We need a six-axis robot arm for packing halls, complete with floor stand and carton gripper. Our dealers sell carton-erecting cells to small packing firms that can't justify a dedicated machine. The arm takes a flat blank from a magazine, opens it, and holds it square while it is led past folders and a taping head. Plan on 300 a year. The cell's cabinet, with controller, drives, vacuum pump and valves, is somebody else's job. You get 220 V servo power and 6 bar air.

It has to carry 10 kg, gripper included, at 1,480 mm from the turning axis to the wrist centre. Dealers will fit other tools too, so allow for that load sitting 110 mm in front of the tool face and 60 mm off its axis. Our carton is 240 x 285 x 215 mm, under half a kilo and printed, so no scuff marks. We want eight cartons a minute, at least 300° of turn at the base, and a return to a taught point within 0.2 mm. The tool face is ISO 9409-1-50-4-M6. Some dealers have their own stands, so the base must bolt down with four M16 on a 270 mm square.

Our stand gets M16 floor anchors. Keep it within 800 x 1,000 mm of floor, with the arm's mounting face 550 to 700 mm up, to suit the magazines. Everything together should stay under 250 kg. The halls are full of card dust and get the odd splash, so IP54. The dealer's fitter is the only service there is: he must be able to change a motor or any single cable on site, without sending the arm back.

**Design reasoning**

## What 10 kg at full stretch asks of six joints

Links of 100, 660 and 710 mm, with the forearm raised 135 mm above the elbow axis, reach 100 + 660 + √(710² + 135²) = 1,483 mm. The worst tool load lies √(210² + 60²) = 218 mm from J5, so it gives 98.1 N × 0.218 m = 21.4 Nm.

| Joint | Needs | Motor × gearing × efficiency | Rated / peak |
|---|---|---|---|
| J1 | about 810 Nm to reach 200°/s in 0.3 s (70 kg m², estimated) | 6 × 102.3 × 0.8 = 491 Nm | 490 / 1,225 |
| J2 | about 500 Nm held (estimated) | 6 × 121 × 0.8 = 581 Nm | 580 / 1,500 |
| J3 | about 162 Nm held (estimated) | 232 Nm; the reducer limits it | 167 / 412 |
| J4 | about 22 Nm | 1.27 × 83.3 × 0.7 = 74 Nm | 70 / 210 |
| J5 | about 22 Nm | reducer limits it | 24 / 51 |
| J6 | 98.1 × 0.06 = 5.9 Nm | 0.32 × 50 × 0.7 = 11 Nm | 11 / 33 |

J1 to J3 use cycloidal reducers whose own main bearings carry the arm. J4 to J6 use strain-wave units with crossed-roller bearings. All six motors have brakes that close without current, and absolute encoders.

## Where the elbow's drive goes

| Choice | For | Against |
|---|---|---|
| Elbow drive at the shoulder, with a parallel link | takes some load off J2 | the link passes dead centre within 180°, which would cut J3's 225° |
| Elbow drive at the elbow | full range, fewer pivots | its 8 kg of motor and reducer cost J2 about 8 × 9.81 × 0.66 = 52 Nm |

J2 can hold that, so the drive sits at the elbow. J3 has the thin margin. Each extra kilogram halfway along the forearm costs it about 3.5 Nm, so two would use up what is left. Every casting from the elbow housing outward is therefore aluminium.

## Nineteen leads through a turning base

Twelve motor leads, three earths and four air tubes must survive 340° of turn. With the motor on J1's axis they would have to loop round the outside. I put the motor 87 mm to one side and drive a hollow reducer through a 28:88 gear pair. A fixed tube, 47.92 mm outside and 43 mm inside, stands in the 50 mm hollow. It clears the reducer's spinning hub by 1.04 mm a side and leaves 2.5 mm round the 38 mm bundle. The bundle twists over about 330 mm between two clamps. At 170° each way that is 515° per metre, so the makers of leads and tubes must confirm its life, or the free length must grow.

The gear pair costs some precision. Each gear's teeth are thinned by 0.08 mm, which gives 0.16 / 66 / 32.54 × 1,583 = 0.12 mm of play at the outstretched tool face.

## An upper arm that is open on one side

A closed tube resists twist best, but it needs a long core, and leads inside it could only be threaded through. I use a ductile iron channel, 115 mm wide with walls of about 10 mm, open away from the column. Zigzag ribs, 9 mm thick, brace it against twist. The cable sleeve lies inside in two clamps, under a flat cover. Estimated deflection is 0.8 mm for 100 N sideways at the tool, still to be tested.

Stop pins limit J1 to J3 just past their ranges. J2's peak torque puts 1,500 / 0.134 = 11 kN on its nearer pin, through a replaceable polyurethane block.

## Belt pull and cables at the wrist

The J5 motor lies across the forearm and drives through a belt under one side cover. The belt runs 9.5 mm outside the first shaft bearing. A second bearing, 21.8 mm further in, keeps the pull off the wave generator. At 100 N of pull the outer bearing carries 100 × 31.3 / 21.8 = 144 N.

J6's motor sits in the wrist body. Its two flat cables cross J5 in a closed tray, winding on and off a drum like a clock spring.

## Opening a printed carton

The jaw has to swing 90° about the carton's own fold, where no hinge pin can stand. A pin in the rail, 40 mm behind the panel, would shift the cups by 40 × √2 = 57 mm. So the jaw's rollers run in curved tracks of 50 mm radius centred on the fold, and the cups keep their places.

A 16 mm air cylinder pushes with about 120 N × 25 mm = 3.0 Nm. Four cups hold the main panel and four the jaw's. At 0.6 bar of vacuum, counting only their 18 mm waists, four cups pull with 61 N against 5 N of carton. Whether cups and jaw keep it square past folders and taping head isn't shown: we must ask for the forces there.

## Materials and processes at 300 a year

| Pieces | Material | Process and what it asks |
|---|---|---|
| Base, turntable, J1 gear housing, upper arm | ductile iron | sand cast, milled, seats bored; draft, and 3 mm of stock as a rule |
| Elbow, neck, fork, wrist, cast covers | aluminium A356 | sand cast, milled; neck and fork are separate, so a driver reaches the screws behind |
| J1 gears | 16MnCr5 | hobbed, case hardened |
| J2 and J3 stop pins | 42CrMo4 | turned, tempered, ground |
| Trunnion, tool flange | steel C45 | turned |
| J1 tube, J6 motor plate | S235 | turned |
| J4 cable tube | acetal | turned |
| J5 input housing, pulleys | aluminium 6061 | turned, then drilled or milled |
| Sheet covers | S235 or aluminium 5052 | laser cut |
| Ribbon drum, tray, lid | PA12 | sintered; no tooling for small curved slits |
| Stand | S235 tube and plate | sawn, laser cut, welded |
| Gripper frame | aluminium 6061 | laser cut or sawn, tracks and seats milled |

Motors, reducers, bearings, belts, seals, connectors, cups and cylinder are bought. The J5 unit needs a special input shaft and bearing seat, to be agreed with its supplier. The J1 reducer's 50 mm hollow must be agreed too. At the joints' full speeds the motors turn at 3,400 (J1) to 5,140 rev/min (J4), above the 3,000 or so of their rated power, so they must be ordered for that.

## Building it, and repairing it on site

The stand is anchored first, then the base is bolted on. J1 reducer, gear housing and turntable go on as one unit, lowered over the cable tube. J2 and the upper arm follow. The elbow is built on a bench and bolted on, then neck, fork and wrist. Leads are drawn in before the covers close.

Every motor lead is separate. Its contacts unclip at the base, the clamps, glands and slit sleeve open, and its plug passes the holes beside the other leads. Couplers part the J5 and J6 leads at the elbow, so a wrist fault doesn't mean rewiring the base. The brakes sit in the motors, so the arm is propped before one comes off. Those of J1 to J3 come off by their flange screws. J4's lifts out of the top of the elbow, once lid, belt and coupler are off. J5's comes out with its plate from under the belt side cover, and J6's forwards, after gripper, tool flange and reducer.

## Against the brief

| Target | Verdict |
|---|---|
| 10 kg at 1,480 mm | reach met, 1,483 mm; torques within ratings by estimate (J2 490 Nm of 580, J3 150 of 167), to be tested |
| Load 110 mm ahead, 60 mm off axis | not shown, to be tested: about 22 Nm against 24 at J5, and 162 against 167 at J3, are too close for estimates. Both sums must be redone with weighed parts; if either fails, that joint needs a larger reducer |
| Eight cartons a minute | to be tested; the planned moves take 6.0 s of 7.5 |
| Within 0.2 mm | to be tested; J1's gears alone can give 0.12, and the reducers' lost motion has yet to be added. If the sum is too much, the gears need closer teeth or the reducers less lost motion |
| 300° of base turn | met by the joint, 340°; the leads' life in twist is open |
| Carton without scuffs | cups keep their places; marks to be tested |
| 270 mm square, ISO tool face | met: four 18 mm holes for M16 on 270 mm; four M6 on a 50 mm circle, 63 mm outside, 31.5 mm recess |
| Stand 800 x 1,000 mm, face 550 to 700 mm up | met: 665 x 870, and 625, with eight 18 mm holes for the M16 anchors |
| Under 250 kg | 210.5 kg estimated, to be weighed |
| IP54 | open: the covers of connector box, elbow and forearm still need gaskets or sealant, and the box a closure round the leads where they come in from the drum, which has open drains; then to be tested, above all at the slit sleeve and wrist bearing |
| Motor or single cable changed on site | laid out for it, to be tried; J4's and J6's motors take the most dismantling, and a dealer's own stand must be open below, since the clamp on the leads is undone from there |

Two trade-offs remain. The 10 kg must include the gripper: with 10 kg on top of it, J3 would hold about 178 Nm against 167 rated. And the gripper's air tubes hang outside the forearm, so with it fitted, soft limits hold J4 and J6 to 100° each way from their position under the taping head.

design.py (build123d, millimetres) builds the pieces and their assembly, and ends with product, the parts list, where each made piece names the folder of its shop programs. Its other words: bodies: what moves as one, the first standing still; joins: how the copies of a body hold; joints: a tree, each at 0 in the pose drawn; loops: pins that close a linkage; couples: gears, screws, belts and cables; cables: drawn only; order: each copy with the way it comes from, and how far; show: about six seconds of the product at work; stands: false if it is held, hung or bolted down; mounted: what a wall, door or bench holds; yearly: how many are made in a year; spec: the ratings, loads, sizes and flows of such a product; drives: what moves each axis; tools: tool points with their payload. Part 1 of 6:

FILE: design.py
"""Six-axis packing robot arm, 10 kg at 1,480 mm, on its pedestal, with a carton gripper."""

import math
from dataclasses import dataclass, field, replace
from functools import cache

from build123d import *


# ---------------------------------------------------------------- kinds of feature
# A side ("+Z", "-Y") is where the tool comes from. Places on a side are (y, z) for X, (x, z) for Y and (x, y) for Z.
PITCH = {3: 0.5, 4: 0.7, 5: 0.8, 6: 1, 8: 1.25, 10: 1.5, 12: 1.75, 16: 2}
CLEARANCE = {3: 3.4, 4: 4.5, 5: 5.5, 6: 6.6, 8: 9, 10: 11, 16: 18}
COUNTERBORE = {3: 6.2, 4: 8, 5: 10, 6: 11, 8: 14, 10: 17.5}
DRILL_POINT = 140
STOCK, ALLOWANCE = 3, 5  # on cast faces that are machined: as a rule, and at most
DRAFT = 1
PLAY, WIDE_PLAY = 0.04, 0.14  # off a pilot's diameter: a turned or ground one, and a milled one
LEAD = 0.5  # lead-in chamfer
PRESS = 0.02  # off the hole of a pressed m6 pin
DIAMOND_LAND, DIAMOND_FLANK = 0.15, 30  # of a diamond pin: the width of its two lands in diameters, and the slope of its flats


def sign(side):
    return -1 if side[0] == "-" else 1


def opposite(side):
    return ("+" if side[0] == "-" else "-") + side[1]


def point(side, height, at=(0, 0)):
    u, v = at
    return Vector({"X": (height, u, v), "Y": (u, height, v), "Z": (u, v, height)}[side[-1]])


def on(side, height, at=(0, 0)):
    """A place on a face, with its z pointing to that side."""
    return Plane(point(side, height, at), point(side, 0, (1, 0)), point(side, sign(side))).location


def polar(radius, angle, about=(0, 0)):
    return about[0] + radius * math.cos(math.radians(angle)), about[1] + radius * math.sin(math.radians(angle))


def circle(d, count, start=0, about=(0, 0)):
    return tuple(polar(d / 2, start + 360 * k / count, about) for k in range(count))


def grid(us, vs):
    return tuple((u, v) for u in us for v in vs)


def moved(points, by):
    return tuple((u + by[0], v + by[1]) for u, v in points)


def around(at, width, height):
    return at[0] - width / 2, at[1] - height / 2, at[0] + width / 2, at[1] + height / 2


@dataclass(frozen=True)
class Flat:
    """A face milled to a level, over a box (u0, v0, u1, v1) that has air all round it."""
    name: str
    side: str
    level: float
    box: tuple
    stock: float = ALLOWANCE


@dataclass(frozen=True)
class Pocket:
    """A pocket, window or slot with round corners."""
    name: str
    side: str
    face: float
    floor: float
    box: tuple
    radius: float


@dataclass(frozen=True)
class Track:
    """A slot along an arc, between two angles."""
    name: str
    side: str
    face: float
    floor: float
    at: tuple
    radius: float
    angles: tuple
    width: float

    def plan(self, wall=0):
        with BuildSketch() as sketch:
            with BuildLine(mode=Mode.PRIVATE):
                middle = CenterArc(self.at, self.radius, self.angles[0], self.angles[1] - self.angles[0])
            SlotArc(middle, self.width + 2 * wall)
        return sketch.sketch


@dataclass(frozen=True)
class Contour:
    """The outside of a sketch, milled from a face down to a floor; stock: the most that stands round it."""
    name: str
    side: str
    face: float
    floor: float
    sketch: object
    stock: float
    cutter: float


@dataclass(frozen=True)
class Bore:
    """A round seat; one with a lead-in chamfer is an H7 fit. opened: the hole that is there before."""
    name: str
    side: str
    face: float
    floor: float
    d: float
    at: tuple = (0, 0)
    opened: float = 0
    lead: float = 0


@dataclass(frozen=True)
class Moat:
    """A round recess about an island that is left standing."""
    name: str
    side: str
    face: float
    floor: float
    d: float
    island: float
    at: tuple = (0, 0)


@dataclass(frozen=True)
class Holes:
    """A pattern of holes of one kind: "drill", "tap", "ream" or "flat" (flat-bottomed). sink: a counterbore's diameter and depth; frame: that of a slanted face."""
    name: str
    side: str
    face: float
    points: tuple
    d: float
    depth: float
    kind: str = "drill"
    through: bool = False
    sink: tuple = (0, 0)
    fine: float = 0
    frame: Location = field(default_factory=Location)

    @property
    def pitch(self):
        return self.fine or PITCH[self.d]

    @property
    def drill(self):
        return round({"tap": lambda: math.ceil(round((self.d - self.pitch) * 10, 6)) / 10, "ream": lambda: round(self.d - 0.2, 1)}.get(self.kind, lambda: self.d)(), 2)

    @property
    def sized(self):
        """How deep the hole has its full size."""
        return self.depth + (0 if not self.through else 2 * self.pitch + 0.2 if self.kind == "tap" else 0.5)

    @property
    def drilled(self):
        return self.sized + (2 * self.pitch if self.kind == "tap" else 0.5 if self.kind == "ream" else 0)

    @property
    def tip(self):
        return self.drilled + (0 if self.kind == "flat" else self.drill / 2 / math.tan(math.radians(DRILL_POINT / 2)))

    @property
    def mouths(self):
        return [self.frame * on(self.side, self.face, at) for at in self.points]

    @property
    def seats(self):
        """Where the screws' heads bear."""
        return [mouth * Pos(0, 0, -self.sink[1]) for mouth in self.mouths]

    @property
    def threads(self):
        ends = self.face, self.face - sign(self.side) * self.depth
        return [{"male": False, "d": self.d, "pitch": self.pitch, "from": list(point(self.side, ends[0], at)), "to": list(point(self.side, ends[1], at))} for at in self.points]


def tapped(name, side, face, points, size, depth, through=False, fine=0):
    return Holes(name, side, face, tuple(points), size, depth, "tap", through, fine=fine)


def cleared(name, side, face, points, size, depth, sunk=0):
    return Holes(name, side, face, tuple(points), CLEARANCE[size], depth, through=True, sink=(COUNTERBORE[size], sunk) if sunk else (0, 0))


def reamed(name, side, face, points, d, depth, through=False):
    return Holes(name, side, face, tuple(points), d, depth, "ream", through)


@dataclass(frozen=True)
class Dowel:
    """Pins that clock a joint: pressed into a face that looks to a side, and a slip fit in the piece that meets it."""
    name: str
    side: str
    face: float
    points: tuple
    d: float
    length: float
    sunk: float
    through: bool = False

    @property
    def foot(self):
        return self.face - sign(self.side) * self.sunk

    @property
    def places(self):
        return [on(self.side, self.foot, at) for at in self.points]

    @property
    def seat(self):
        return reamed(self.name, self.side, self.face, self.points, self.d - PRESS, self.sunk, self.through)

    @property
    def socket(self):
        return reamed(self.name, opposite(self.side), self.face, self.points, self.d, self.length - self.sunk + 1)

    def seat_in(self, thickness):
        """The seat in a flange that the pin stands out of at both ends."""
        return replace(self.seat, depth=thickness, through=True)

    def far_socket(self, face):
        return reamed(self.name, self.side, face, self.points, self.d, abs(face - self.foot) + 1)


@dataclass(frozen=True)
class Diamond(Dowel):
    """Pins beside a pilot or a round dowel, relieved along the line to it so that the distance may scatter. way: that line, where it doesn't run to the axis."""
    way: tuple = ()

    @property
    def shank(self):
        """The round part ends below the face."""
        return self.sunk - LEAD

    @property
    def places(self):
        return [Plane(point(self.side, self.foot, at), point(self.side, 0, self.way or at), point(self.side, sign(self.side))).location for at in self.points]


def round_pins(pairs):
    """The first pin of each pair centres the joint."""
    return replace(pairs, points=pairs.points[::2])


def diamond_pins(pairs):
    """The second pin of each pair only clocks the joint."""
    (u0, v0), (u1, v1) = pairs.points[:2]
    return Diamond(pairs.name, pairs.side, pairs.face, pairs.points[1::2], pairs.d, pairs.length, pairs.sunk, way=(u1 - u0, v1 - v0))


def gauge_hole(axis, face, at):
    """One of the two holes that a gauge bridges at a wrist axis' zero."""
    return reamed(f"J{axis} zero hole", "+Z", face, [at], 4, 6)


def level(axis, height):
    return {"X": Plane.YZ.offset(height), "Y": Plane.XZ.offset(-height), "Z": Plane.XY.offset(height)}[axis[-1]]


def outline(*corners):
    """A sketch through corners (u, v), or (u, v, radius) where they are rounded."""
    with BuildSketch() as sketch:
        with BuildLine():
            Polyline(*(corner[:2] for corner in corners), close=True)
        make_face()
        for u, v, radius in (corner for corner in corners if len(corner) == 3):
            fillet(sketch.vertices().sort_by_distance((u, v, 0))[0], radius)
    return sketch.sketch


def panel(box, radius=0):
    """A rectangle (u0, v0, u1, v1) with round corners, or a slot if the radius is half its width."""
    width, height = box[2] - box[0], box[3] - box[1]
    with BuildSketch() as sketch:
        with Locations(((box[0] + box[2]) / 2, (box[1] + box[3]) / 2)):
            if not radius:
                Rectangle(width, height)
            elif 2 * radius > min(width, height) - 1e-6:
                SlotOverall(max(width, height), min(width, height), rotation=90 * (height > width))
            else:
                RectangleRounded(width, height, radius)
    return sketch.sketch


def strip(start, end, width):
    with BuildSketch() as sketch:
        SlotCenterPoint(((start[0] + end[0]) / 2, (start[1] + end[1]) / 2), end, width)
    return sketch.sketch


def disc(d, at=(0, 0)):
    with BuildSketch() as sketch:
        with Locations(at):
            Circle(d / 2)
    return sketch.sketch


def prism(sketch, axis, start, end, draft=0, mode=Mode.ADD):
    """Extrudes a sketch along an axis; with draft it narrows toward the end."""
    way = point(axis, 1 if end > start else -1)
    faces = [face if face.normal_at().dot(way) > 0 else -face for face in (level(axis, start) * sketch).faces()]
    extrude(faces, abs(end - start), dir=way, taper=draft, mode=mode)


def turned(profile, axis="Z", at=(0, 0), mode=Mode.ADD):
    """Revolves a profile of (diameter, height) or (diameter, height, corner radius) about an axis."""
    centre, way, out = point(axis, 0, at), point(axis, 1), point(axis, 0, (1, 0))
    half = outline(*((corner[0] / 2, *corner[1:]) for corner in profile))
    revolve((Plane(centre, out, out.cross(way)) * half).faces(), Axis(centre, way), mode=mode)


def steps(bore, start, *lands):
    """The profile of a stepped ring or shaft: each land is (diameter, where it ends)."""
    profile, height = [(bore, start)], start
    for d, end in lands:
        profile += [(d, height), (d, end)]
        height = end
    return profile + [(bore, height)]


def machine(*features):
    """Cuts features from the part that is being built."""
    for feature in features:
        side, out = feature.side, sign(feature.side)
        if isinstance(feature, Flat):
            prism(panel(feature.box), side, feature.level, feature.level + out * feature.stock, mode=Mode.SUBTRACT)
        elif isinstance(feature, Pocket):
            prism(panel(feature.box, feature.radius), side, feature.floor, feature.face, mode=Mode.SUBTRACT)
        elif isinstance(feature, Track):
            prism(feature.plan(), side, feature.floor, feature.face, mode=Mode.SUBTRACT)
        elif isinstance(feature, Contour):
            with BuildSketch(mode=Mode.PRIVATE) as waste:
                offset(feature.sketch, feature.stock + 1)
                add(feature.sketch, mode=Mode.SUBTRACT)
            prism(waste.sketch, side, feature.floor, feature.face, mode=Mode.SUBTRACT)
        elif isinstance(feature, Bore):
            mouth = [(feature.d, feature.face - out * feature.lead)] if feature.lead else []
            turned([(0, feature.floor), (feature.d, feature.floor), *mouth, (feature.d + 2 * feature.lead, feature.face), (0, feature.face)], side, feature.at, Mode.SUBTRACT)
        elif isinstance(feature, Moat):
            turned(steps(feature.island, feature.floor, (feature.d, feature.face)), side, feature.at, Mode.SUBTRACT)
        else:
            lands = [(feature.sink[0], -feature.sink[1])] * bool(feature.sink[1]) + [(feature.d, -feature.sized)] + [(feature.drill, -feature.drilled)] * (feature.drilled > feature.sized)
            with BuildPart(mode=Mode.PRIVATE) as hole:
                turned(steps(0, 0, *lands)[:-1] + [(0, -feature.tip)])
            with Locations(*feature.mouths):
                add(hole.part, mode=Mode.SUBTRACT)


def ridge(x, way, half, heights):
    """Drafts an end face that stands along the pull: it falls back from x on both sides of the parting, y = 0."""
    back = x - way * half * math.tan(math.radians(1.2 * DRAFT))
    prism(outline((x, 0), (back, half), (x + way, half), (x + way, -half), (back, -half)), "Z", *heights, mode=Mode.SUBTRACT)


def rim(part, axis, height):
    """The edges of a part that lie at one height along an axis."""
    return part.edges().filter_by(lambda edge: all(abs((edge @ t).dot(point(axis, 1)) - height) < 1e-4 for t in (0, 0.3, 0.7)))


# ---------------------------------------------------------------- axes and pose
SHOULDER = (100, 425)  # J2 ahead of J1, and above the mounting face
UPPER_ARM = 660
ELBOW_OFFSET = 135
FOREARM = 710
WRIST = 100
AZIMUTH, LEAN, SLOPE = -40, 16, 36  # of the arm's plane, the upper arm and the forearm; the tool points level along +x
ROLL = -math.degrees(math.atan2(-math.sin(math.radians(AZIMUTH)), math.sin(math.radians(SLOPE)) * math.cos(math.radians(AZIMUTH))))
BEND = math.degrees(math.acos(math.cos(math.radians(SLOPE)) * math.cos(math.radians(AZIMUTH))))
NOTCH, NOTCH_DEPTH = 8, 5  # the encoders are zeroed with a key in two notches at J1 and J3, a pin at J2, and a bridge gauge at J4 to J6


# ---------------------------------------------------------------- servo motors
@dataclass(frozen=True)
class Servo:
    """Flange face at z = 0, shaft toward +z, sockets toward +x. ends: where flange, stator, brake and encoder end; low: its plugs lie flat, and their leads leave along it."""
    rating: str
    frame: float
    corner: float
    pilot: tuple
    bolt_circle: float
    bolt: int
    ends: tuple
    cap: float
    shaft: tuple
    key: tuple
    socket: tuple
    sockets: tuple
    grams: float
    end_thread: tuple = ()
    tapped_flange: bool = False
    low: bool = False

    def bolts(self, at=(0, 0), turn=0):
        return circle(self.bolt_circle, 4, 45 + turn, at)

    @property
    def holes(self):
        if not self.tapped_flange:
            return cleared("flange holes", "-Z", -self.ends[0], self.bolts(), self.bolt, self.ends[0])
        return tapped("flange threads", "+Z", 0, self.bolts(), self.bolt, self.ends[0] - 2.2 * PITCH[self.bolt], through=True)

    @property
    def shaft_thread(self):
        return tapped("shaft thread", "+Z", self.shaft[1], [(0, 0)], *self.end_thread)

    @property
    def plugs(self):
        """The ends of the power plug, which also feeds the brake, and of the encoder plug."""
        return [((self.frame if back < self.ends[2] else self.cap) / 2 + self.socket[1], 0, -back) for back in self.sockets]


SERVO_1800 = Servo("1.8 kW 220 V 7 A, 6 Nm", 110, 72, (95, 4), 130, 8, (12, 118, 158, 190), 64, (19, 35), (6, 2.5), (22, 16), (104, 174), 7400, (6, 16))
SERVO_750 = Servo("750 W 220 V 4 A, 2.4 Nm", 80, 52, (70, 3), 90, 6, (8, 85, 120, 145), 60, (19, 35), (6, 2.5), (18, 18), (73, 133), 2900, (6, 16))
SERVO_400 = Servo("400 W 220 V 2.6 A, 1.27 Nm", 60, 39, (50, 3), 70, 5, (9, 68, 96, 114), 50, (14, 25), (5, 2), (13, 12), (59, 105), 1500)
SERVO_200 = replace(SERVO_400, rating="200 W 220 V 1.5 A, 0.64 Nm", ends=(9, 51, 79, 97), shaft=(14, 30), sockets=(42, 88), grams=1100, tapped_flange=True)
SERVO_100 = Servo("100 W 220 V 1 A, 0.32 Nm", 40, 26, (30, 2.5), 46, 3, (6, 62, 94, 110), 36, (8, 25), (3, 1.2), (10, 5), (20, 102), 700, (3, 7), tapped_flange=True, low=True)
PLUG_SIZE, PLUG_PITCH = 10, 1  # screw plugs and air fittings, M10 x 1
ACCESS_SIZE, ACCESS_PITCH, ACCESS_LENGTH = 16, 1.5, 8  # plugs in the holes through which a driver reaches inner screws
SEAL_PRESS = 0.2  # on a lip seal's rubber outside
KEYWAY = 0.3  # over a key's back
GLAND_SIZE, GLAND_PITCH, GLAND_STUB, GLAND_LINER = 32, 1.5, 12, 22  # its halves come apart, and each plug passes the open hole beside the other leads
GREASE_WAY = 12

# ---------------------------------------------------------------- pedestal
BOLT_SQUARE = 270
LEGS = grid((-BOLT_SQUARE / 2, BOLT_SQUARE / 2), (-BOLT_SQUARE / 2, BOLT_SQUARE / 2))
TUBE, TUBE_WALL, TUBE_CORNER = 60, 3, 5
RAIL_HEIGHT = 100
RAIL_ENDS, OUTRIGGER = (-(BOLT_SQUARE + TUBE) / 2, 450), 270
TIE_LENGTH = BOLT_SQUARE - TUBE
LEG_LENGTH, CAP_THICK = 495, 20
SOLE, SOLE_THICK, ANCHORS = (160, 100), 10, grid((-58, 58), (0,))
STAND_HEIGHT = SOLE_THICK + RAIL_HEIGHT + LEG_LENGTH + CAP_THICK
SHELF_DROP, SHELF_THICK, SHELF_HOLE = 228, 5, 150
CAP_THREAD = tapped("base bolt thread", "+Z", CAP_THICK, [(0, 0)], 16, CAP_THICK, through=True)
CAP_DOWEL = Dowel("base dowel", "+Z", CAP_THICK, ((-20, 11),), 8, 20, 10)
BASE_DOWELS = replace(CAP_DOWEL, face=0, points=tuple((way * x, way * y) for x, y in moved(CAP_DOWEL.points, LEGS[-1]) for way in (-1, 1)))

# ---------------------------------------------------------------- base and J1
FOOT, FOOT_THICK, FOOT_CORNER = 310, 18, 14
DRUM, DRUM_WALL, DRUM_TOP = 308, 10, 134
DECK = (48, 70)  # underside and top
BOX_WIDTH, BOX_END, BOX_TOP, BOX_WALL = 170, 250, 126, 10
BOX_MIDDLE = (FOOT_THICK + BOX_TOP) / 2
BOX_BACK_D, BOX_BACK_CORNER = DRUM + 4, 4  # the box's back wall follows the drum, and keeps its thickness
CABLE_PASSAGE = (-36, FOOT_THICK + BOX_WALL, 36, DECK[0] + 13)  # from the box into the drum
TRUNK_D, TRUNK_FLATS, TRUNK_LEVEL = 38, (-17, 12), 25.5  # all leads and air tubes, pressed flat under the deck
TRUNK_CLAMP_Y, TRUNK_CLAMP_FACE, TRUNK_CLAMP_SIZE = 84, DECK[0] - 1, (72, 18, 41)  # under the deck
TRUNK_CLAMP_HOLES = cleared("screws", "-Z", TRUNK_CLAMP_FACE - TRUNK_CLAMP_SIZE[2], grid((-28, 28), (TRUNK_CLAMP_Y,)), 6, TRUNK_CLAMP_SIZE[2], sunk=6.5)
BOTTOM_D, BOTTOM_SEAT, BOTTOM_BOLTS = 288, 5, circle(268, 6)  # the cover lies above the mounting face, in halves that pass between the legs; water leaves by their joint
J1_HOLLOW, J1_HOLLOW_LEAD = 50, 2  # the RV-50C's hollow centre, through output and centre gear hub, and the chamfer at its mouth
J1_TUBE_D, J1_TUBE_BORE, J1_TUBE_LENGTH = J1_HOLLOW - 2, 43, 150
J1_TUBE_COLLAR, J1_TUBE_FLARE = (54, 4), (49, 5)  # diameter and height; the lower mouth flares where the leads bend in
J1_SEAL = (72, 8)  # outside and width of the DIN 3760 lip seal on the tube
J1_TUBE_WAY = J1_TUBE_D + 5  # through the gear housing's dome
DECK_CORE, DOME_CORE = J1_TUBE_D - 8, J1_TUBE_WAY - 8  # the tube's seat and way as cast
J1_GREASE_AT, J1_SUMP, J1_DRAIN_AT = (-48, 0), (-62, -7, -J1_TUBE_D / 2 - 2, 7), (0, 58)  # the way through the reducer, the well under it, and the drilling out to the drum's side
J1_DRAIN_FACE = 4 - DRUM / 2
J1_SEAT, J1_FLANGE, J1_TOP = 66, (103, 125), 137  # the reducer's output face, case flange and back
J1_OUTPUT_D, J1_CASE_D, J1_FLANGE_D = 160, 182, 222
J1_OUTPUT_BOLTS, J1_CASE_BOLTS = circle(120, 9), circle(204, 8, 7.5)
J1_HUB_TOP, J1_HUB_PILOT, J1_WHEEL_BOLTS = 154, 70, circle(88, 6)
J1_MODULE, J1_WHEEL_TEETH, J1_PINION_TEETH, J1_BACKLASH, J1_WHEEL_WIDTH = 1.5, 88, 28, 0.08, 14
J1_MOTOR_ANGLE, J1_MOTOR_FACE = 120, 194
J1_MOTOR_AT = polar(J1_MODULE * (J1_WHEEL_TEETH + J1_PINION_TEETH) / 2, J1_MOTOR_ANGLE)
PINION_FOOT, PINION_WIDTH, PINION_HUB, PINION_LENGTH = 152, 18, 35, 37
J1_STOP_RADIUS, J1_STOP_LUG, J1_STOP_TOP = 127, ((21, -148), (6, -131, 6), (6, -114, 3)), 132  # half the lug, which the pin's sleeve meets at 170.5 degrees each way
J1_OUTPUT_DOWEL = Diamond("J1 output dowel", "+Z", J1_SEAT, (polar(60, 20),), 8, 20, 10)
J1_CASE_DOWEL = Diamond("J1 case dowel", "-Z", J1_FLANGE[1], (polar(102, -15),), 8, 40, 30)  # through the gear housing
BASE_EARTH_AT, BASE_EARTH_FACE = (20, 90), 161  # on the back wall of the box
PLATE_BOLTS = grid((-(BOX_WIDTH - BOX_WALL) / 2 + 1, (BOX_WIDTH - BOX_WALL) / 2 - 1), (FOOT_THICK + 14, BOX_MIDDLE, BOX_TOP - 14))
JACK_AT = (-141, -108)
BATTERY_FACE, BATTERY_AT, BATTERY_LID, BATTERY_WINDOW = -101, (203, BOX_MIDDLE), (86, 96), (62, 72)  # in the side of the box
BATTERY_LID_BOLTS = grid((-37, 37), (-42, 42))
BASE_BOLT_SINKS = Holes("mounting screws' heads", "+Z", FOOT_THICK, LEGS, 26, 1, "flat")
J1_OUTPUT_HOLES = cleared("J1 output screws", "-Z", DECK[0], J1_OUTPUT_BOLTS, 10, J1_SEAT - DECK[0])
BASE_DRAINS = Holes("drain holes", "+Z", DECK[1], tuple(polar(118, angle) for angle in (20, 160, 200, 255, 285, 340)), CLEARANCE[6], DECK[1] - DECK[0], through=True)  # they also take the clamping screws
BASE_CUTS = (
    Flat("mounting face", "-Z", 0, around((0, 0), FOOT + 4, FOOT + 4)),
    Bore("underside of the deck", "-Z", DECK[0] - STOCK, DECK[0], 148, opened=DECK_CORE - 2),
    J1_OUTPUT_HOLES,
    Bore("bottom cover seat", "-Z", 0, BOTTOM_SEAT, BOTTOM_D + 2, opened=240),
    tapped("bottom cover screws", "-Z", BOTTOM_SEAT, BOTTOM_BOLTS, 4, 10),
    Holes("trunk clamp seats", "-Z", TRUNK_CLAMP_FACE - STOCK, TRUNK_CLAMP_HOLES.points, 24, STOCK, "flat"),
    tapped("trunk clamp screws", "-Z", TRUNK_CLAMP_FACE, TRUNK_CLAMP_HOLES.points, 6, 12),
    Flat("rim of the drum", "+Z", DRUM_TOP, around((0, 0), DRUM + 4, DRUM + 4)),
    Bore("top of the deck", "+Z", DECK[1] + STOCK, DECK[1], 192, opened=DECK_CORE - 2),
    Bore("J1 reducer seat", "+Z", DECK[1], J1_SEAT, J1_OUTPUT_D, opened=DECK_CORE - 2, lead=LEAD),
    Bore("cable tube seat", "+Z", J1_SEAT, DECK[0] - 1, J1_TUBE_D, opened=DECK_CORE - 2, lead=LEAD),
    Pocket("grease well", "+Z", J1_SEAT, J1_DRAIN_AT[1] - 2, J1_SUMP, 5.5),
    J1_OUTPUT_DOWEL.seat,
    Pocket("J1 zero notch", "+Z", DRUM_TOP, DRUM_TOP - NOTCH_DEPTH, around((0, -DRUM / 2), NOTCH, 28), NOTCH / 2),
    cleared("mounting holes", "-Z", 0, LEGS, 16, FOOT_THICK),
    BASE_DOWELS.socket,
    BASE_BOLT_SINKS,
    tapped("jack screw thread", "-Z", 0, [JACK_AT], 12, FOOT_THICK, through=True),
    Flat("connector plate face", "+Y", BOX_END, (-BOX_WIDTH / 2 - 2, FOOT_THICK - 2, BOX_WIDTH / 2 + 2, BOX_TOP + 2)),
    tapped("connector plate screws", "+Y", BOX_END, PLATE_BOLTS, 4, 10),
    Holes("earth screw seat", "+Y", BASE_EARTH_FACE + STOCK, (BASE_EARTH_AT,), 20, STOCK, "flat"),
    tapped("earth screw", "+Y", BASE_EARTH_FACE, [BASE_EARTH_AT], 5, 10),
    Pocket("battery lid face", "-X", BATTERY_FACE - ALLOWANCE, BATTERY_FACE, (FOOT / 2 + 2, FOOT_THICK - 10, BOX_END + 12, BOX_TOP + 10), 11),
    Pocket("battery window", "-X", BATTERY_FACE, BATTERY_FACE + BOX_WALL + 3, around(BATTERY_AT, *BATTERY_WINDOW), 8.5),
    tapped("battery lid screws", "-X", BATTERY_FACE, moved(BATTERY_LID_BOLTS, BATTERY_AT), 4, 10),
    Holes("J1 drain", "-X", J1_DRAIN_FACE - ALLOWANCE, (J1_DRAIN_AT,), PLUG_SIZE - PLUG_PITCH, J1_SUMP[0] - J1_DRAIN_FACE + ALLOWANCE + 2, sink=(18, ALLOWANCE)),
    tapped("J1 drain plug", "-X", J1_DRAIN_FACE, [J1_DRAIN_AT], PLUG_SIZE, 11, fine=PLUG_PITCH),
)

# What the connector plate carries, in (x, z) of the base, and the board on the battery lid
PLATE_THICK = 4
CONNECTORS, CONNECTOR_WIDTH = ((42, BOX_MIDDLE), (-24, BOX_MIDDLE)), 57  # over the locking levers
CONNECTOR_CUTOUT, CONNECTOR_BOLTS = (35, 60), grid((-16, 16), (-41.5, 41.5))  # heavy-duty bulkhead housing, size 10B
AIR_INLETS = tuple((-64, 45 + 18 * k) for k in range(4))
BOARD_SIZE, BOARD_THICK, BOARD_STANDOFF = (56, 66), 1.6, 10
BOARD_BOLTS, BOARD_PLUG, CELLS = grid((-23.5, 23.5), (-28.5, 28.5)), (23, 0), (-9.2, 9.2)
CELL_PEGS = tuple((x + 6 * way, 23.25 * way) for x in CELLS for way in (-1, 1))  # Keystone 2460 holders

# ---------------------------------------------------------------- turntable and J2
RIM_D, RIM = 370, (137, 163)
RIM_GATE = 32  # half the width of the flat where the casting's gate is cut off
TUB_D, TUB_SIDE, TUB_WALL, TUB_TOP = 304, -134, 10, 232
TUB_FLOOR, SUMP, HOUSING_SEAT = 173, 158, 146
MOTOR_GAP = (-36, 32)  # in the tub's wall, about the J1 motor
GEAR_ROOM_D, GEAR_ROOM_TOP, DOME_D, DOME_TOP, MOTOR_PAD = 146, 171, 168, 187, 108
CHEEK_D, CHEEK_FACE, CHEEK_BACK, J2_MOTOR_FACE = 224, -78, -18, -5
# Sections of the column: z, rear edge x, near face y, front corner x, front bulge (x, y), far edge (x, y)
COLUMN_ROWS = (
    (156, -114, -93, 116, (149, 0), (88, 120)),
    (196, -114, -90, 116, (148, 0), (89, 118)),
    (236, -112, -82, 117, (148, 0), (93, 114)),
    (300, -85, -77, 142, (162, -6), (128, 68)),
    (370, -51, -77, 190, (197, -24), (181, 24)),
    (420, -26, -77, 206, (209, -38), (204, -4)),
    (476, 4, -76, 192, (195, -48), (192, -24)),
)
COLUMN_INSIDE, COLUMN_WALL = -53, 15
FRONT_WINDOW = (-20, 198, 26, 228)
COLUMN_GLAND_AT, COLUMN_GLAND_FACE = (-40, 288), COLUMN_INSIDE - GLAND_LINER  # behind the cable plate
CLIP_AT, CLIP_FACE, CLIP_BORE, CLIP_WALL, CLIP_REACH = (30, 310), -40, TRUNK_D, 3, 32  # the screw of the clip that holds all leads above J1
EAR_AT, EAR_BLEND, EAR = (142, 98), 16, (278, 298)
TOP_LUG, TOP_LUG_TOP = (50, -74, 98, -44), 558
LEDGE, LEDGE_TOP, LEDGE_RECESS = (54, -128, 116, -80), 260, (64, 186, 106, 246)
J2_STOPS = (-8, 345), (98, 284)  # rear and front pin
STOP_D, STOP_BORE, J2_STOP_ENDS = 25, 8.5, (-42, -96)  # a J2 stop pin is bored for a draw bolt, and goes through a boss behind the wall
J1_STOP_PIN = Dowel("J1 stop pin", "-Z", RIM[0], ((-J1_STOP_RADIUS, 0),), 20, 60, 28)  # unhardened, so that a crash bends it
STOP_SLEEVE = (19, 30, 32)  # bore, outside and length
J2_ZERO_AT = (-14, 122)  # from J2
J2_CASE_D, J2_FLANGE_D, J2_OUTPUT_D = 148, 183, 134
J2_FLANGE_FACE, J2_OUTPUT_FACE, J2_BACK = -95, -102, -34
J2_CASE_BOLTS = circle(165, 16, 11.25)
J2_OUTPUT_BOLTS = tuple(polar(radius, angle + turn) for angle in (0, 120, 240) for radius, turn in ((41, 0), (58, -10), (58, 10)))
J2_CASE_DOWEL = Diamond("J2 case dowel", "-Y", CHEEK_FACE, ((82.5, 0),), 5, 12, 6)
J2_OUTPUT_DOWEL = Diamond("J2 output dowel", "+Y", J2_OUTPUT_FACE, (polar(50, 180),), 8, 20, 10)
J2_INLET = polar(41, 60)  # grease goes in through the arm's boss, and out beside the motor
INPUT_HUB, INPUT_SEAL = 35, (55, 8)  # of the J2 and J3 input gears; each seal is open toward the grease
J2_SEAL_FLOOR = J2_MOTOR_FACE - 20
CABLE_PLATE = ((-76, 192), (54, 192), (54, 262), (-44, 272), (-76, 230))
CABLE_PLATE_BOLTS, SHEET = grid((-48, 38), (204,)), 2
HOUSING_EARTH_AT, HOUSING_EARTH_FACE = (-48, -24), DOME_TOP + 3
J1_PLUGS, J2_PLUGS = ((35, 35), (40, -30)), tuple((SHOULDER[0], SHOULDER[1] + dz) for dz in (-66, 66))


def shifted(holes, by):
    return replace(holes, points=moved(holes.points, by))


# The J1 gear housing is a casting of its own under the turntable, as no spindle reaches the motor's seat beside the column
J1_MOTOR_BOLTS = tuple(at for at in J1_CASE_BOLTS if math.dist(at, J1_MOTOR_AT) < MOTOR_PAD / 2)
J1_TABLE_BOLTS = tuple(at for at in J1_CASE_BOLTS if at not in J1_MOTOR_BOLTS)
PUSH_OFF_HOLES = cleared("push-off holes", "-Z", J1_FLANGE[1], [polar(101, J1_MOTOR_ANGLE + 90 * k) for k in (1, 2, 3)], 6, HOUSING_SEAT - J1_FLANGE[1])  # they also take the clamping screws
HOUSING_CUTS = (
    Flat("J1 case face", "-Z", J1_FLANGE[1], around((0, 0), J1_FLANGE_D + 8, J1_FLANGE_D + 8)),
    Bore("J1 case seat", "-Z", J1_FLANGE[1], J1_TOP + 2, J1_CASE_D, opened=GEAR_ROOM_D - 8, lead=1),
    Bore("tube seal seat", "-Z", GEAR_ROOM_TOP - 1, GEAR_ROOM_TOP + J1_SEAL[1], J1_SEAL[0], opened=DOME_CORE - 2, lead=LEAD),
    Bore("cable tube way", "-Z", GEAR_ROOM_TOP + J1_SEAL[1], DOME_TOP + 1, J1_TUBE_WAY, opened=DOME_CORE - 2),
    tapped("case screws under the motor", "-Z", J1_FLANGE[1], J1_MOTOR_BOLTS, 10, 21),
    cleared("case screws", "-Z", J1_FLANGE[1], J1_TABLE_BOLTS, 10, HOUSING_SEAT + STOCK - J1_FLANGE[1]),
    PUSH_OFF_HOLES,
    J1_CASE_DOWEL.seat_in(HOUSING_SEAT - J1_FLANGE[1]),
    Flat("J1 motor face", "+Z", J1_MOTOR_FACE, around(J1_MOTOR_AT, 1.4 * MOTOR_PAD, 1.4 * MOTOR_PAD)),
    Bore("J1 motor seat", "+Z", J1_MOTOR_FACE, J1_MOTOR_FACE - 5, SERVO_1800.pilot[0], J1_MOTOR_AT, lead=LEAD),
    Bore("pinion room", "+Z", J1_MOTOR_FACE - 5, PINION_FOOT - 2, 50, J1_MOTOR_AT),
    tapped("J1 motor screws", "+Z", J1_MOTOR_FACE, SERVO_1800.bolts(J1_MOTOR_AT, J1_MOTOR_ANGLE), 8, 16),
    *(Bore("turntable seat", "+Z", HOUSING_SEAT + STOCK, HOUSING_SEAT, 26, at, opened=CLEARANCE[10]) for at in J1_TABLE_BOLTS),
    *(Bore("grease plug seat", "+Z", DOME_TOP + 1, DOME_TOP - 2, 18, at) for at in J1_PLUGS),
    Holes("earth screw seat", "+Z", HOUSING_EARTH_FACE + STOCK, (HOUSING_EARTH_AT,), 20, STOCK, "flat"),
    tapped("earth screw", "+Z", HOUSING_EARTH_FACE, [HOUSING_EARTH_AT], 5, 10),
    tapped("grease ports", "+Z", DOME_TOP - 2, J1_PLUGS, PLUG_SIZE, DOME_TOP - 2 - GEAR_ROOM_TOP, through=True, fine=PLUG_PITCH),
)
TURNTABLE_HOLES = (
    tapped("clip screw", "+Y", CLIP_FACE, [CLIP_AT], 6, 13),
    Holes("lifting eye", "+Z", EAR[1], (EAR_AT,), 13, EAR[1] - EAR[0], through=True),
)
TURNTABLE_CUTS = (
    Bore("gear housing seat", "-Z", RIM[0] - 2, HOUSING_SEAT, J1_FLANGE_D, opened=DOME_D, lead=LEAD),
    tapped("J1 case screws", "-Z", HOUSING_SEAT, J1_TABLE_BOLTS, 10, 19),
    J1_CASE_DOWEL.far_socket(HOUSING_SEAT),
    Bore("J1 stop seat", "-Z", RIM[0] - 2, RIM[0], 34, *J1_STOP_PIN.points),
    J1_STOP_PIN.seat,
    Pocket("J1 zero notch", "-Z", RIM[0], RIM[0] + NOTCH_DEPTH, (DRUM / 2 - 14, -NOTCH / 2, RIM_D / 2 + NOTCH, NOTCH / 2), NOTCH / 2),
    Pocket("top of the lug", "-Y", TOP_LUG[1] - 6, TOP_LUG[3] + 6, (TOP_LUG[0] - 14, TOP_LUG_TOP, TOP_LUG[2] + 14, TOP_LUG_TOP + 24), 11),
    Bore("J2 case face", "-Y", CHEEK_FACE - STOCK - 3, CHEEK_FACE, J2_FLANGE_D + 5, SHOULDER, opened=J2_CASE_D - 8),
    Bore("J2 case seat", "-Y", CHEEK_FACE, J2_BACK + 2, J2_CASE_D, SHOULDER, opened=36, lead=1),
    tapped("J2 case screws", "-Y", CHEEK_FACE, moved(J2_CASE_BOLTS, SHOULDER), 8, 20),
    shifted(J2_CASE_DOWEL.seat, SHOULDER),
    reamed("J2 zero hole", "-Y", TOP_LUG[1], moved([J2_ZERO_AT], SHOULDER), 6, TOP_LUG[3] - TOP_LUG[1], through=True),
    reamed("J2 stop pins", "-Y", CHEEK_FACE - 3, J2_STOPS, STOP_D, J2_STOP_ENDS[0] - CHEEK_FACE + 3, through=True),
    Bore("gland seat", "-Y", COLUMN_GLAND_FACE - 7, COLUMN_GLAND_FACE, 50, COLUMN_GLAND_AT),
    tapped("gland thread", "-Y", COLUMN_GLAND_FACE, [COLUMN_GLAND_AT], GLAND_SIZE, GLAND_LINER, through=True, fine=GLAND_PITCH),
    Pocket("cable plate face", "-Y", TUB_SIDE - STOCK, TUB_SIDE, (-92, 188, 70, 250), 10),
    tapped("cable plate screws", "-Y", TUB_SIDE, CABLE_PLATE_BOLTS, 4, 7),
    Flat("stub of the gate", "+Y", RIM_D / 2 - 2.5, around((0, sum(RIM) / 2), 2 * RIM_GATE, RIM[1] - RIM[0])),
    Bore("J2 motor face", "+Y", J2_MOTOR_FACE + STOCK, J2_MOTOR_FACE, 156, SHOULDER, opened=36),
    Bore("J2 motor seat", "+Y", J2_MOTOR_FACE, J2_MOTOR_FACE - 5, SERVO_1800.pilot[0], SHOULDER, opened=36, lead=LEAD),
    Bore("J2 seal seat", "+Y", J2_MOTOR_FACE - 5, J2_SEAL_FLOOR, INPUT_SEAL[0], SHOULDER, opened=36, lead=LEAD),
    Bore("J2 input gear way", "+Y", J2_SEAL_FLOOR, J2_BACK + 1, 44, SHOULDER, opened=36),
    tapped("J2 motor screws", "+Y", J2_MOTOR_FACE, SERVO_1800.bolts(SHOULDER), 8, 16),
    tapped("J2 grease ports", "+Y", J2_MOTOR_FACE, J2_PLUGS, PLUG_SIZE, J2_MOTOR_FACE - J2_BACK - 2, through=True, fine=PLUG_PITCH),
)

# ---------------------------------------------------------------- upper arm, about J2 with z along it
SHOULDER_BOSS, ELBOW_BOSS, SHANK, SHANK_ENDS, ARM_WALL, ARM_ROUND = 186, 160, 115, (165, 555), 10, 4
SHOULDER_IN, SHOULDER_OUT, ELBOW_IN, ELBOW_OUT, CHANNEL_RIM, CHANNEL_FLOOR = -98, -132, -55, -91, -190, -108
ARM_BACK = ((SHOULDER_IN, 455, 200), (ELBOW_IN - 2, 598, 40))  # (y, z, radius) where the inner face turns
ARM_EDGE = ((SHOULDER_OUT, -12), (CHANNEL_RIM - STOCK, 128), (CHANNEL_RIM - STOCK, 466), (-116, 650, 120), (-104, 750))
ARM_FLOOR = ((SHOULDER_OUT, 84, 20), (CHANNEL_FLOOR, 130, 20), (CHANNEL_FLOOR, 460, 100), (-76, 568, 20), (ELBOW_OUT, 600, 20))
ARM_COVER = ((-54, 147), (54, 131), (54, 458), (-54, 442))
ARM_COVER_BOLTS = grid((-50, 50), (175, 420))
ARM_RIBS, ARM_RIB_THICK, ARM_RIB_NODE, ARM_RIB_TOP = tuple((48 * (-1) ** k, 140 + 75 * k) for k in range(5)), 9, 30, -150  # a zigzag under the cover, against twist
UNION_AT, UNION_SEAT, LUG_BOLTS = (24, 290), ARM_RIB_TOP - 2, grid((0,), (-32, 32))
ARM_EARTH_AT, ARM_EARTH_FACE = (-22, 305), -135
ARM_BOSSES = ("union block", UNION_SEAT, moved(LUG_BOLTS, UNION_AT)), ("earth", ARM_EARTH_FACE, (ARM_EARTH_AT,))
SLEEVE_CLAMPS, SLEEVE_CLAMP_SEAT = grid((-14,), (170, 410)), -147
SLEEVE_CLAMP_SIZE, SLEEVE_CLAMP_BOLTS = (59, 30, 42), grid((-20, 20), (0,))  # DIN 3015-1, group 4
SLEEVE_CLAMP_THREADS = tapped("sleeve clamp screws", "-Y", SLEEVE_CLAMP_SEAT, [at for centre in SLEEVE_CLAMPS for at in moved(SLEEVE_CLAMP_BOLTS, centre)], 6, 13)
J3_OUTPUT_D, J3_OUTPUT_FACE = 105, -59
J3_OUTPUT_BOLTS = grid((-35, 35), (-21, 0, 21))
J3_PLUG = (0, 28)
ELBOW_AT = (0, UPPER_ARM)
J3_OUTPUT_DOWEL = Diamond("J3 output dowel", "+Y", J3_OUTPUT_FACE, ((0, -35),), 8, 20, 10)
J3_STOP_AT, J3_STOP_ENDS = (30, 103), (-19, -85)  # the elbow's pin, from J3
J2_LUG_FACE, J3_LUG_FACES, J3_NOTCH_WALL = -80, (-66, -88), 14
J2_OUTPUT_HOLES = cleared("J2 output screws", "-Y", SHOULDER_OUT - 1, J2_OUTPUT_BOLTS, 10, J2_OUTPUT_FACE - SHOULDER_OUT + 1, sunk=13)

J3_OUTPUT_HOLES = cleared("J3 output screws", "-Y", ELBOW_OUT - 1, moved(J3_OUTPUT_BOLTS, ELBOW_AT), 10, J3_OUTPUT_FACE - ELBOW_OUT + 1, sunk=13)
CLAMPING_HOLES = Holes("clamping holes", "+Y", SHOULDER_IN, ((32, 195), (32, 385), (-32, 262), (-32, 328)), CLEARANCE[6], SHOULDER_IN - CHANNEL_FLOOR, through=True)


@dataclass(frozen=True)
class Buffer:
    """A polyurethane block on a cast lug of the arm, which a stop pin meets squarely. pin: where that lies from the axis; turn: how far it has then gone round, from +x toward +z."""
    axis: tuple
    pin: tuple
    turn: float
    y: float
    size: tuple

    @property
    def angle(self):
        return math.degrees(math.atan2(self.pin[1], self.pin[0])) + self.turn

    def corner(self, out, behind=0):
        """A place outward from the middle of the block's seat, and behind the seat."""
        return polar(STOP_D / 2 + self.size[2] + behind, self.angle + math.copysign(90, self.turn), polar(math.hypot(*self.pin) + out, self.angle, self.axis))

    @property
    def place(self):
        middle, out, ahead = (point("Y", self.y, self.corner(*where)) for where in ((0, 0), (1, 0), (0, -1)))
        return Plane(middle, out - middle, ahead - middle).location

    @property
    def bolts(self):
        return grid((5 - self.size[0] / 2, self.size[0] / 2 - 5), (0,))

    @property
    def threads(self):
        return replace(tapped("buffer screws", "+Z", 0, self.bolts, 4, 9), frame=self.place)


# Each pin meets its buffer just past the range, 134 or 141 from J2 and 107 from J3. The drives' peak torques then give 11 kN and 4 kN, which the blocks bear.
# A crash of the loaded arm at full speed (290 J, 65 J) crushes the block, which is then replaced, at some 50 kN and 15 kN: 330 and 260 MPa in pins that yield at 900.
J2_BUFFERS = tuple(Buffer((0, 0), (x - SHOULDER[0], z - SHOULDER[1]), turn, SHOULDER_IN + 9, (40, 18, 28)) for (x, z), turn in zip(J2_STOPS, (-88, 146)))
J3_BUFFERS = tuple(Buffer(ELBOW_AT, J3_STOP_AT, turn, J3_STOP_ENDS[1] + 9, (32, 18, 22)) for turn in (152, -76.5))
BUFFER_THREADS = tuple(buffer.threads for buffer in J2_BUFFERS + J3_BUFFERS)
ARM_CUTS = (
    Bore("shoulder face", "+Y", SHOULDER_IN + STOCK, SHOULDER_IN, SHOULDER_BOSS + 10),
    Bore("J2 output seat", "+Y", SHOULDER_IN, J2_OUTPUT_FACE, J2_OUTPUT_D, lead=LEAD),
    Flat("elbow face", "+Y", ELBOW_IN, around(ELBOW_AT, ELBOW_BOSS + 4, ELBOW_BOSS + 4)),
    Bore("J3 output seat", "+Y", ELBOW_IN, J3_OUTPUT_FACE, J3_OUTPUT_D, ELBOW_AT, lead=LEAD),
    J2_OUTPUT_DOWEL.seat,
    shifted(J3_OUTPUT_DOWEL.seat, ELBOW_AT),
    reamed("J2 zero hole", "+Y", J2_LUG_FACE, [J2_ZERO_AT], 6, 7),
    Pocket("J3 zero notch", "+Y", ELBOW_IN, ELBOW_IN - NOTCH_DEPTH, around((-ELBOW_BOSS / 2, UPPER_ARM), 28, NOTCH), NOTCH / 2),
    Flat("cover face", "-Y", CHANNEL_RIM, (-70, 110, 70, 486)),
    J2_OUTPUT_HOLES,
    J3_OUTPUT_HOLES,
    Bore("grease plug seat", "-Y", ELBOW_OUT - 1, ELBOW_OUT + 1, 18, moved([J3_PLUG], ELBOW_AT)[0]),
    tapped("J3 grease port", "+Y", J3_OUTPUT_FACE, moved([J3_PLUG], ELBOW_AT), PLUG_SIZE, J3_OUTPUT_FACE - ELBOW_OUT, through=True, fine=PLUG_PITCH),
    tapped("J2 grease inlet", "+Y", J2_OUTPUT_FACE, [J2_INLET], PLUG_SIZE, J2_OUTPUT_FACE - SHOULDER_OUT, through=True, fine=PLUG_PITCH),
    *(Pocket("sleeve clamp seat", "-Y", ARM_RIB_TOP, SLEEVE_CLAMP_SEAT, around(at, SLEEVE_CLAMP_SIZE[0] + 4, SLEEVE_CLAMP_SIZE[1] + 6), 6.5) for at in SLEEVE_CLAMPS),
    SLEEVE_CLAMP_THREADS,
    tapped("cover screws", "-Y", CHANNEL_RIM, ARM_COVER_BOLTS, 4, 9),
    *(Holes(f"{name} seats", "-Y", face - STOCK, points, 20, STOCK, "flat") for name, face, points in ARM_BOSSES),
    *(tapped(f"{name} screws", "-Y", face, points, 5, 10) for name, face, points in ARM_BOSSES),
)

# ---------------------------------------------------------------- belts: HTD 5M, 9 wide
BELT_PITCH, BELT_WIDTH, BELT_BACK, PITCH_LINE = 5, 9, 1.7, 0.57
GROOVE, GROOVE_DEPTH, GROOVE_FLARE, TOOTH_ROUND = 3.2, 2.2, 6, 0.5  # ISO 13050 H5M
PULLEY_TEETH, J4_PULLEY_TEETH, PULLEY_WIDTH, PULLEY_FLANGE = 24, 40, 11, 2
J4_BELT, J5_BELT = 370, 600


def pulley_d(teeth):
    return teeth * BELT_PITCH / math.pi - 2 * PITCH_LINE


def belt_centres(length, teeth, other):
    straight = length - (teeth + other) * BELT_PITCH / 2
    return (straight + math.sqrt(straight**2 - 2 * ((teeth - other) * BELT_PITCH / math.pi) ** 2)) / 4


# ---------------------------------------------------------------- elbow, about J3 with x along the forearm
J4_AT = (0, ELBOW_OFFSET)
HUB_D, HUB_FACE, HUB_BACK, J3_MOTOR_FACE = 170, -52, 56, 70
ELBOW_REAR, ELBOW_FRONT, ELBOW_SIDE, ELBOW_TOP, ELBOW_WALL = -70, 160, 62, 177, 7
ROLL_RING = 135
ELBOW_ROOM = (-60, 93, 140)  # rear, floor, front
TOP_OPENING = (-56, -45, 126, 46)
REAR_OPENING = (-38, 103, 40, 163)
J3_CASE_D, J3_FLANGE_D, J3_FLANGE, J3_BACK, J3_CASE_BOLTS = 124, 145, (-44, -24), 8, circle(134, 16, 11.25)
J4_CASE_D, J4_OUTPUT_D, J4_RING_END, J4_OUTPUT_FACE, J4_BACK = 100, 106, 189, 193, 148
J4_CASE_BOLTS = circle(121, 12, 15)
J3_CASE_DOWEL = Diamond("J3 case dowel", "-Y", J3_FLANGE[1], ((68, 0),), 5, 12, 6)
J4_CASE_DOWEL = Diamond("J4 case dowel", "+X", ELBOW_FRONT, ((0, -60),), 5, 12, 6)
J4_OUTPUT_DOWEL = Diamond("J4 output dowel", "-X", J4_OUTPUT_FACE, ((44, 0),), 5, 12, 6)
J4_OUTPUT_BOLTS = tuple(polar(44, rib + 18 * k) for rib in (0, 90, 180, 270) for k in (1, 2, 3, 4))
PULLEY_WAY = 74
J4_INPUT_D, J4_INPUT_BORE, J4_INPUT_END, J4_PULLEY_BOLTS = 50, 35, 131, circle(43, 6)
J4_MOTOR_DROP, J4_MOTOR_FACE, BULKHEAD_FACE, J4_BELT_PLANE = 3, 107, 113, 127.5
J4_MOTOR_AT = (math.sqrt(belt_centres(J4_BELT, J4_PULLEY_TEETH, PULLEY_TEETH) ** 2 - J4_MOTOR_DROP**2), ELBOW_OFFSET - J4_MOTOR_DROP)
BAY_REAR, BAY_SIDE, BAY_HEIGHT = -44, 148, 86
J4_TRAVEL, J5_TRAVEL = 4, 6  # of the belt motors, to tension the belts
MOTOR_RECESS, MOTOR_RECESS_CORNER = 68, 20
J4_PLATE, J4_PLATE_THICK, J4_PLATE_HOLE = (-30.5, -30.5, 33, 30.5), 8, 46  # the motor's screws clamp it to the bulkhead, and a jack screw draws it outward
J4_JACK_AT = (BULKHEAD_FACE + J4_PLATE_THICK / 2, J4_MOTOR_AT[1])
BELT_WINDOW = around((J4_MOTOR_AT[0] + (J4_PLATE[0] + J4_PLATE[2]) / 2, J4_MOTOR_AT[1]), J4_PLATE[2] - J4_PLATE[0] + J4_TRAVEL + 1, J4_PLATE[3] - J4_PLATE[1] + 2)
ELBOW_EARTH_AT, ELBOW_EARTH_FACE = (58, 4), ELBOW_ROOM[1] + 3
J3_DRAIN, J3_SEAL_FLOOR = (0, -52), J3_MOTOR_FACE - 15
GLAND_AT, GROMMET_AT, GROMMET_D, FLANK_BOLTS = (104, 135), (106, 24), 30, ((-45, 123), (152, 88))
GROMMET_DEPTH, GROMMET_LANES, GROMMET_GRIP = 18, ((3, 3), (-6, -2)), 0.5  # it has a hole for the J3 power lead and one for the encoder lead, each tight on its lead
COUPLER_SIZE, COUPLER_BOLTS = (46, 26, 14), grid((0,), (-17, 17))  # a row of two ways
ELBOW_COUPLER_AT, ELBOW_COUPLER_FACE = (-2, 10), ELBOW_ROOM[1] + 3  # where the wrist's leads plug on
ELBOW_BOSSES = ("earth", ELBOW_EARTH_FACE, (ELBOW_EARTH_AT,), 5), ("coupler", ELBOW_COUPLER_FACE, moved(COUPLER_BOLTS, ELBOW_COUPLER_AT), 3)
TOP_COVER, TOP_COVER_HEIGHT, TOP_COVER_BOLTS = (-69, -61, 138, 61), 23, grid((-45, 72, 122), (-53.5, 53.5))
REAR_COVER, COVER_THICK, REAR_COVER_BOLTS = (-52, 92, 54, 174), 3, grid((-45, 47), (99, 133, 167))
BELT_COVER = (70, J4_MOTOR_AT[1] - 40, BAY_SIDE - 1, J4_MOTOR_AT[1] + 40)
BELT_COVER_BOLTS = grid((80, 134), (J4_MOTOR_AT[1] - 36, J4_MOTOR_AT[1] + 36))
ELBOW_CUTS = (
    Pocket("hub face", "-Y", HUB_FACE - STOCK, HUB_FACE, around((0, 0), HUB_D + 6, HUB_D + 5), HUB_D / 2),
    Bore("J3 flange recess", "-Y", HUB_FACE, J3_FLANGE[1], J3_FLANGE_D + 3, opened=J3_CASE_D - 8),
    Bore("J3 case seat", "-Y", J3_FLANGE[1], J3_BACK + 2, J3_CASE_D, opened=J3_CASE_D - 8, lead=LEAD),
    tapped("J3 case screws", "-Y", J3_FLANGE[1], J3_CASE_BOLTS, 6, 18),
    Bore("gland seat", "-Y", -ELBOW_SIDE - 1, -ELBOW_SIDE + 1, 50, GLAND_AT),
    tapped("gland thread", "-Y", -ELBOW_SIDE + 1, [GLAND_AT], GLAND_SIZE, 16, through=True, fine=GLAND_PITCH),
    J3_CASE_DOWEL.seat,
    Pocket("J3 zero notch", "-Y", HUB_FACE, HUB_FACE + NOTCH_DEPTH, around((-ELBOW_BOSS / 2, 0), 28, NOTCH), NOTCH / 2),
    Bore("J3 stop seat", "-Y", -ELBOW_SIDE - 1, HUB_FACE + 2, STOP_D + 4, J3_STOP_AT),
    reamed("J3 stop pin", "-Y", HUB_FACE + 2, [J3_STOP_AT], STOP_D, J3_STOP_ENDS[0] - HUB_FACE - 2, through=True),
    tapped("flank screws", "-Y", -ELBOW_SIDE, FLANK_BOLTS, 5, 10),
    Bore("J3 motor face", "+Y", J3_MOTOR_FACE + STOCK, J3_MOTOR_FACE, 140, opened=36),
    Bore("J3 motor seat", "+Y", J3_MOTOR_FACE, J3_MOTOR_FACE - 4, SERVO_750.pilot[0], opened=36, lead=LEAD),
    Bore("J3 seal seat", "+Y", J3_MOTOR_FACE - 4, J3_SEAL_FLOOR, INPUT_SEAL[0], opened=36, lead=LEAD),
    Bore("J3 input gear way", "+Y", J3_SEAL_FLOOR, J3_MOTOR_FACE - 22, 44, opened=36),
    tapped("J3 motor screws", "+Y", J3_MOTOR_FACE, SERVO_750.bolts(), 6, 14),
    tapped("J3 grease drain", "+Y", J3_MOTOR_FACE, [J3_DRAIN], PLUG_SIZE, 28, through=True, fine=PLUG_PITCH),
    Holes("J4 jack screw", "+Y", BAY_SIDE + 1, (J4_JACK_AT,), CLEARANCE[4], ELBOW_WALL + 3, through=True, sink=(10, 2)),
    Flat("front face", "+X", ELBOW_FRONT, (-72, 56, BAY_SIDE + 4, 208)),
    Bore("J4 case seat", "+X", ELBOW_FRONT, J4_BACK - 1, J4_CASE_D, J4_AT, opened=J4_CASE_D - 8, lead=LEAD),
    tapped("J4 case screws", "+X", ELBOW_FRONT, moved(J4_CASE_BOLTS, J4_AT), 5, 14),
    shifted(J4_CASE_DOWEL.seat, J4_AT),
    Pocket("belt window", "+X", ELBOW_FRONT, BULKHEAD_FACE, BELT_WINDOW, 6.5),
    Pocket("J4 motor slot", "+X", BULKHEAD_FACE, J4_MOTOR_FACE - 3, around(J4_MOTOR_AT, SERVO_400.pilot[0] + 0.2 + J4_TRAVEL, SERVO_400.pilot[0] + 0.2), 25.1),
    Holes("J4 motor screws", "+X", BULKHEAD_FACE, SERVO_400.bolts(J4_MOTOR_AT), 5 + J4_TRAVEL, BULKHEAD_FACE - J4_MOTOR_FACE + 2, through=True),
    tapped("belt cover screws", "+X", ELBOW_FRONT, BELT_COVER_BOLTS, 3, 7),
    Flat("rear face", "-X", ELBOW_REAR, (-ELBOW_SIDE - 2, 76, ELBOW_SIDE + 2, ELBOW_TOP + 6)),
    tapped("rear cover screws", "-X", ELBOW_REAR, REAR_COVER_BOLTS, 4, 7),
    tapped("access holes", "-X", BAY_REAR, SERVO_400.bolts(J4_MOTOR_AT), ACCESS_SIZE, ELBOW_WALL, through=True, fine=ACCESS_PITCH),
    Pocket("top face", "+Z", ELBOW_TOP + STOCK + 2, ELBOW_TOP, (ELBOW_REAR - 14, -ELBOW_SIDE - 14, TOP_COVER[2] + 1, ELBOW_SIDE + 14), 10),
    Pocket("back of the collar", "+Z", ELBOW_OFFSET + ROLL_RING / 2 + 1, ELBOW_TOP, (ELBOW_ROOM[2] - 22, -ELBOW_SIDE - 14, ELBOW_ROOM[2] + 1.5, ELBOW_SIDE + 14), 11),
    Holes("J3 lead hole", "+Z", ELBOW_ROOM[1] + 1, (GROMMET_AT,), GROMMET_D, 44, "flat", through=True),
    gauge_hole(4, ELBOW_OFFSET + ROLL_RING / 2, (ELBOW_FRONT - 9, 0)),
    *(Holes(f"{name} seats", "+Z", face + STOCK, points, 20, STOCK, "flat") for name, face, points, _ in ELBOW_BOSSES),
    *(tapped(f"{name} screws", "+Z", face, points, size, 10) for name, face, points, size in ELBOW_BOSSES),
    tapped("lid screws", "+Z", ELBOW_TOP, TOP_COVER_BOLTS[:3] + TOP_COVER_BOLTS[4:], 4, 10),
    tapped("lid screw over the motor", "+Z", ELBOW_TOP, TOP_COVER_BOLTS[3:4], 4, 10, through=True),
)
J4_MOTOR_RECESS = Pocket("J4 motor face", "-X", J4_MOTOR_FACE - 4, J4_MOTOR_FACE, around(J4_MOTOR_AT, MOTOR_RECESS + J4_TRAVEL, MOTOR_RECESS), MOTOR_RECESS_CORNER)

# ---------------------------------------------------------------- forearm, about J4 with x from J3
NECK_BACK, NECK_FLANGE, NECK_END, NECK_D, NECK_BORE = 190.5, 215, 303, 70, 27
RIB_WIDTH, RIB_ROOT, RIB_ROUND = 17, 56, 4
NECK_BOLTS, NECK_BOLT_FACE = grid((-20, 20), (-14, 14)), 350  # neck and fork are two castings, so that mill and driver reach the flange's screws
FORK_DOWELS = Dowel("fork dowels", "+X", NECK_END, circle(52, 2, 90), 6, 20, 10)
J4_TUBE_D, J4_TUBE_BORE, J4_TUBE_ENDS, J4_TUBE_COLLAR = 32, 27, (116, 211), (39, 2)  # its collar is shut in between neck and reducer
J4_OUTPUT_SINKS = Holes("J4 output screw heads", "+X", NECK_FLANGE + 1, J4_OUTPUT_BOLTS, COUNTERBORE[4], 7, "flat")
NECK_CUTS = (
    Flat("back of the flange", "-X", NECK_BACK, around((0, 0), ROLL_RING + 4, ROLL_RING + 4)),
    Bore("J4 output seat", "-X", NECK_BACK, J4_OUTPUT_FACE, J4_OUTPUT_D, opened=NECK_BORE - 2, lead=LEAD),
    Bore("cable tube collar", "-X", J4_OUTPUT_FACE, J4_OUTPUT_FACE + J4_TUBE_COLLAR[1] + 0.2, J4_TUBE_COLLAR[0] + 1, opened=NECK_BORE - 2),
    Bore("cable tube seat", "-X", J4_OUTPUT_FACE + J4_TUBE_COLLAR[1] + 0.2, J4_TUBE_ENDS[1] + 0.5, J4_TUBE_D, opened=NECK_BORE - 2, lead=LEAD),
    cleared("J4 output screws", "-X", J4_OUTPUT_FACE, J4_OUTPUT_BOLTS, 4, NECK_FLANGE - J4_OUTPUT_FACE - 3),
    J4_OUTPUT_DOWEL.seat,
    Flat("front of the neck", "+X", NECK_END, around((0, 0), NECK_D + 12, NECK_D + 12)),
    J4_OUTPUT_SINKS,
    tapped("fork screws", "+X", NECK_END, NECK_BOLTS, 8, 21),
    FORK_DOWELS.seat,
)
NECK_ZERO = gauge_hole(4, ROLL_RING / 2 + 0.5, ((NECK_BACK + NECK_FLANGE) / 2, 0))
FORK_HEIGHT, FORK_START, FORK_NEAR, FORK_FAR, FORK_GAP, GAP_START = 92, 381, -47, 55, 76, 580
FORK_OPENING, FORK_WALL, CHANNEL_LEVEL = 68, 7, 46
SWELL_ROWS = ((NECK_END - STOCK - 1.5, -35, 35, 35, 2), (325, -36, 38, 36, 2.1), (352, -40, 46, 40, 2.6), (385, -43, 52, 44, 4))  # x, y0, y1, half height, fullness
SIDE_COVER_BOLTS = grid([FORK_START + 82 * k for k in range(4)], (-40, 40))
BELT_SIDE_HEIGHT, CABLE_SIDE_HEIGHT, COVER_WALL = 36, 10, 4
J5_AT = (FOREARM, 0)
J5_MOTOR_AT = (FOREARM - belt_centres(J5_BELT, PULLEY_TEETH, PULLEY_TEETH), 0)
# J5 and J6 have the same flat strain wave unit, size 20 (type CSD-20-2UH); its case stands back from the output's face
WAVE_D, WAVE_LENGTH, WAVE_SETBACK, WAVE_PILOT = 70, 29.7, 2, (18, 3)
WAVE_CASE_BOLTS, WAVE_OUTPUT_BOLTS = circle(64, 12, 15), circle(34, 8, 22.5)
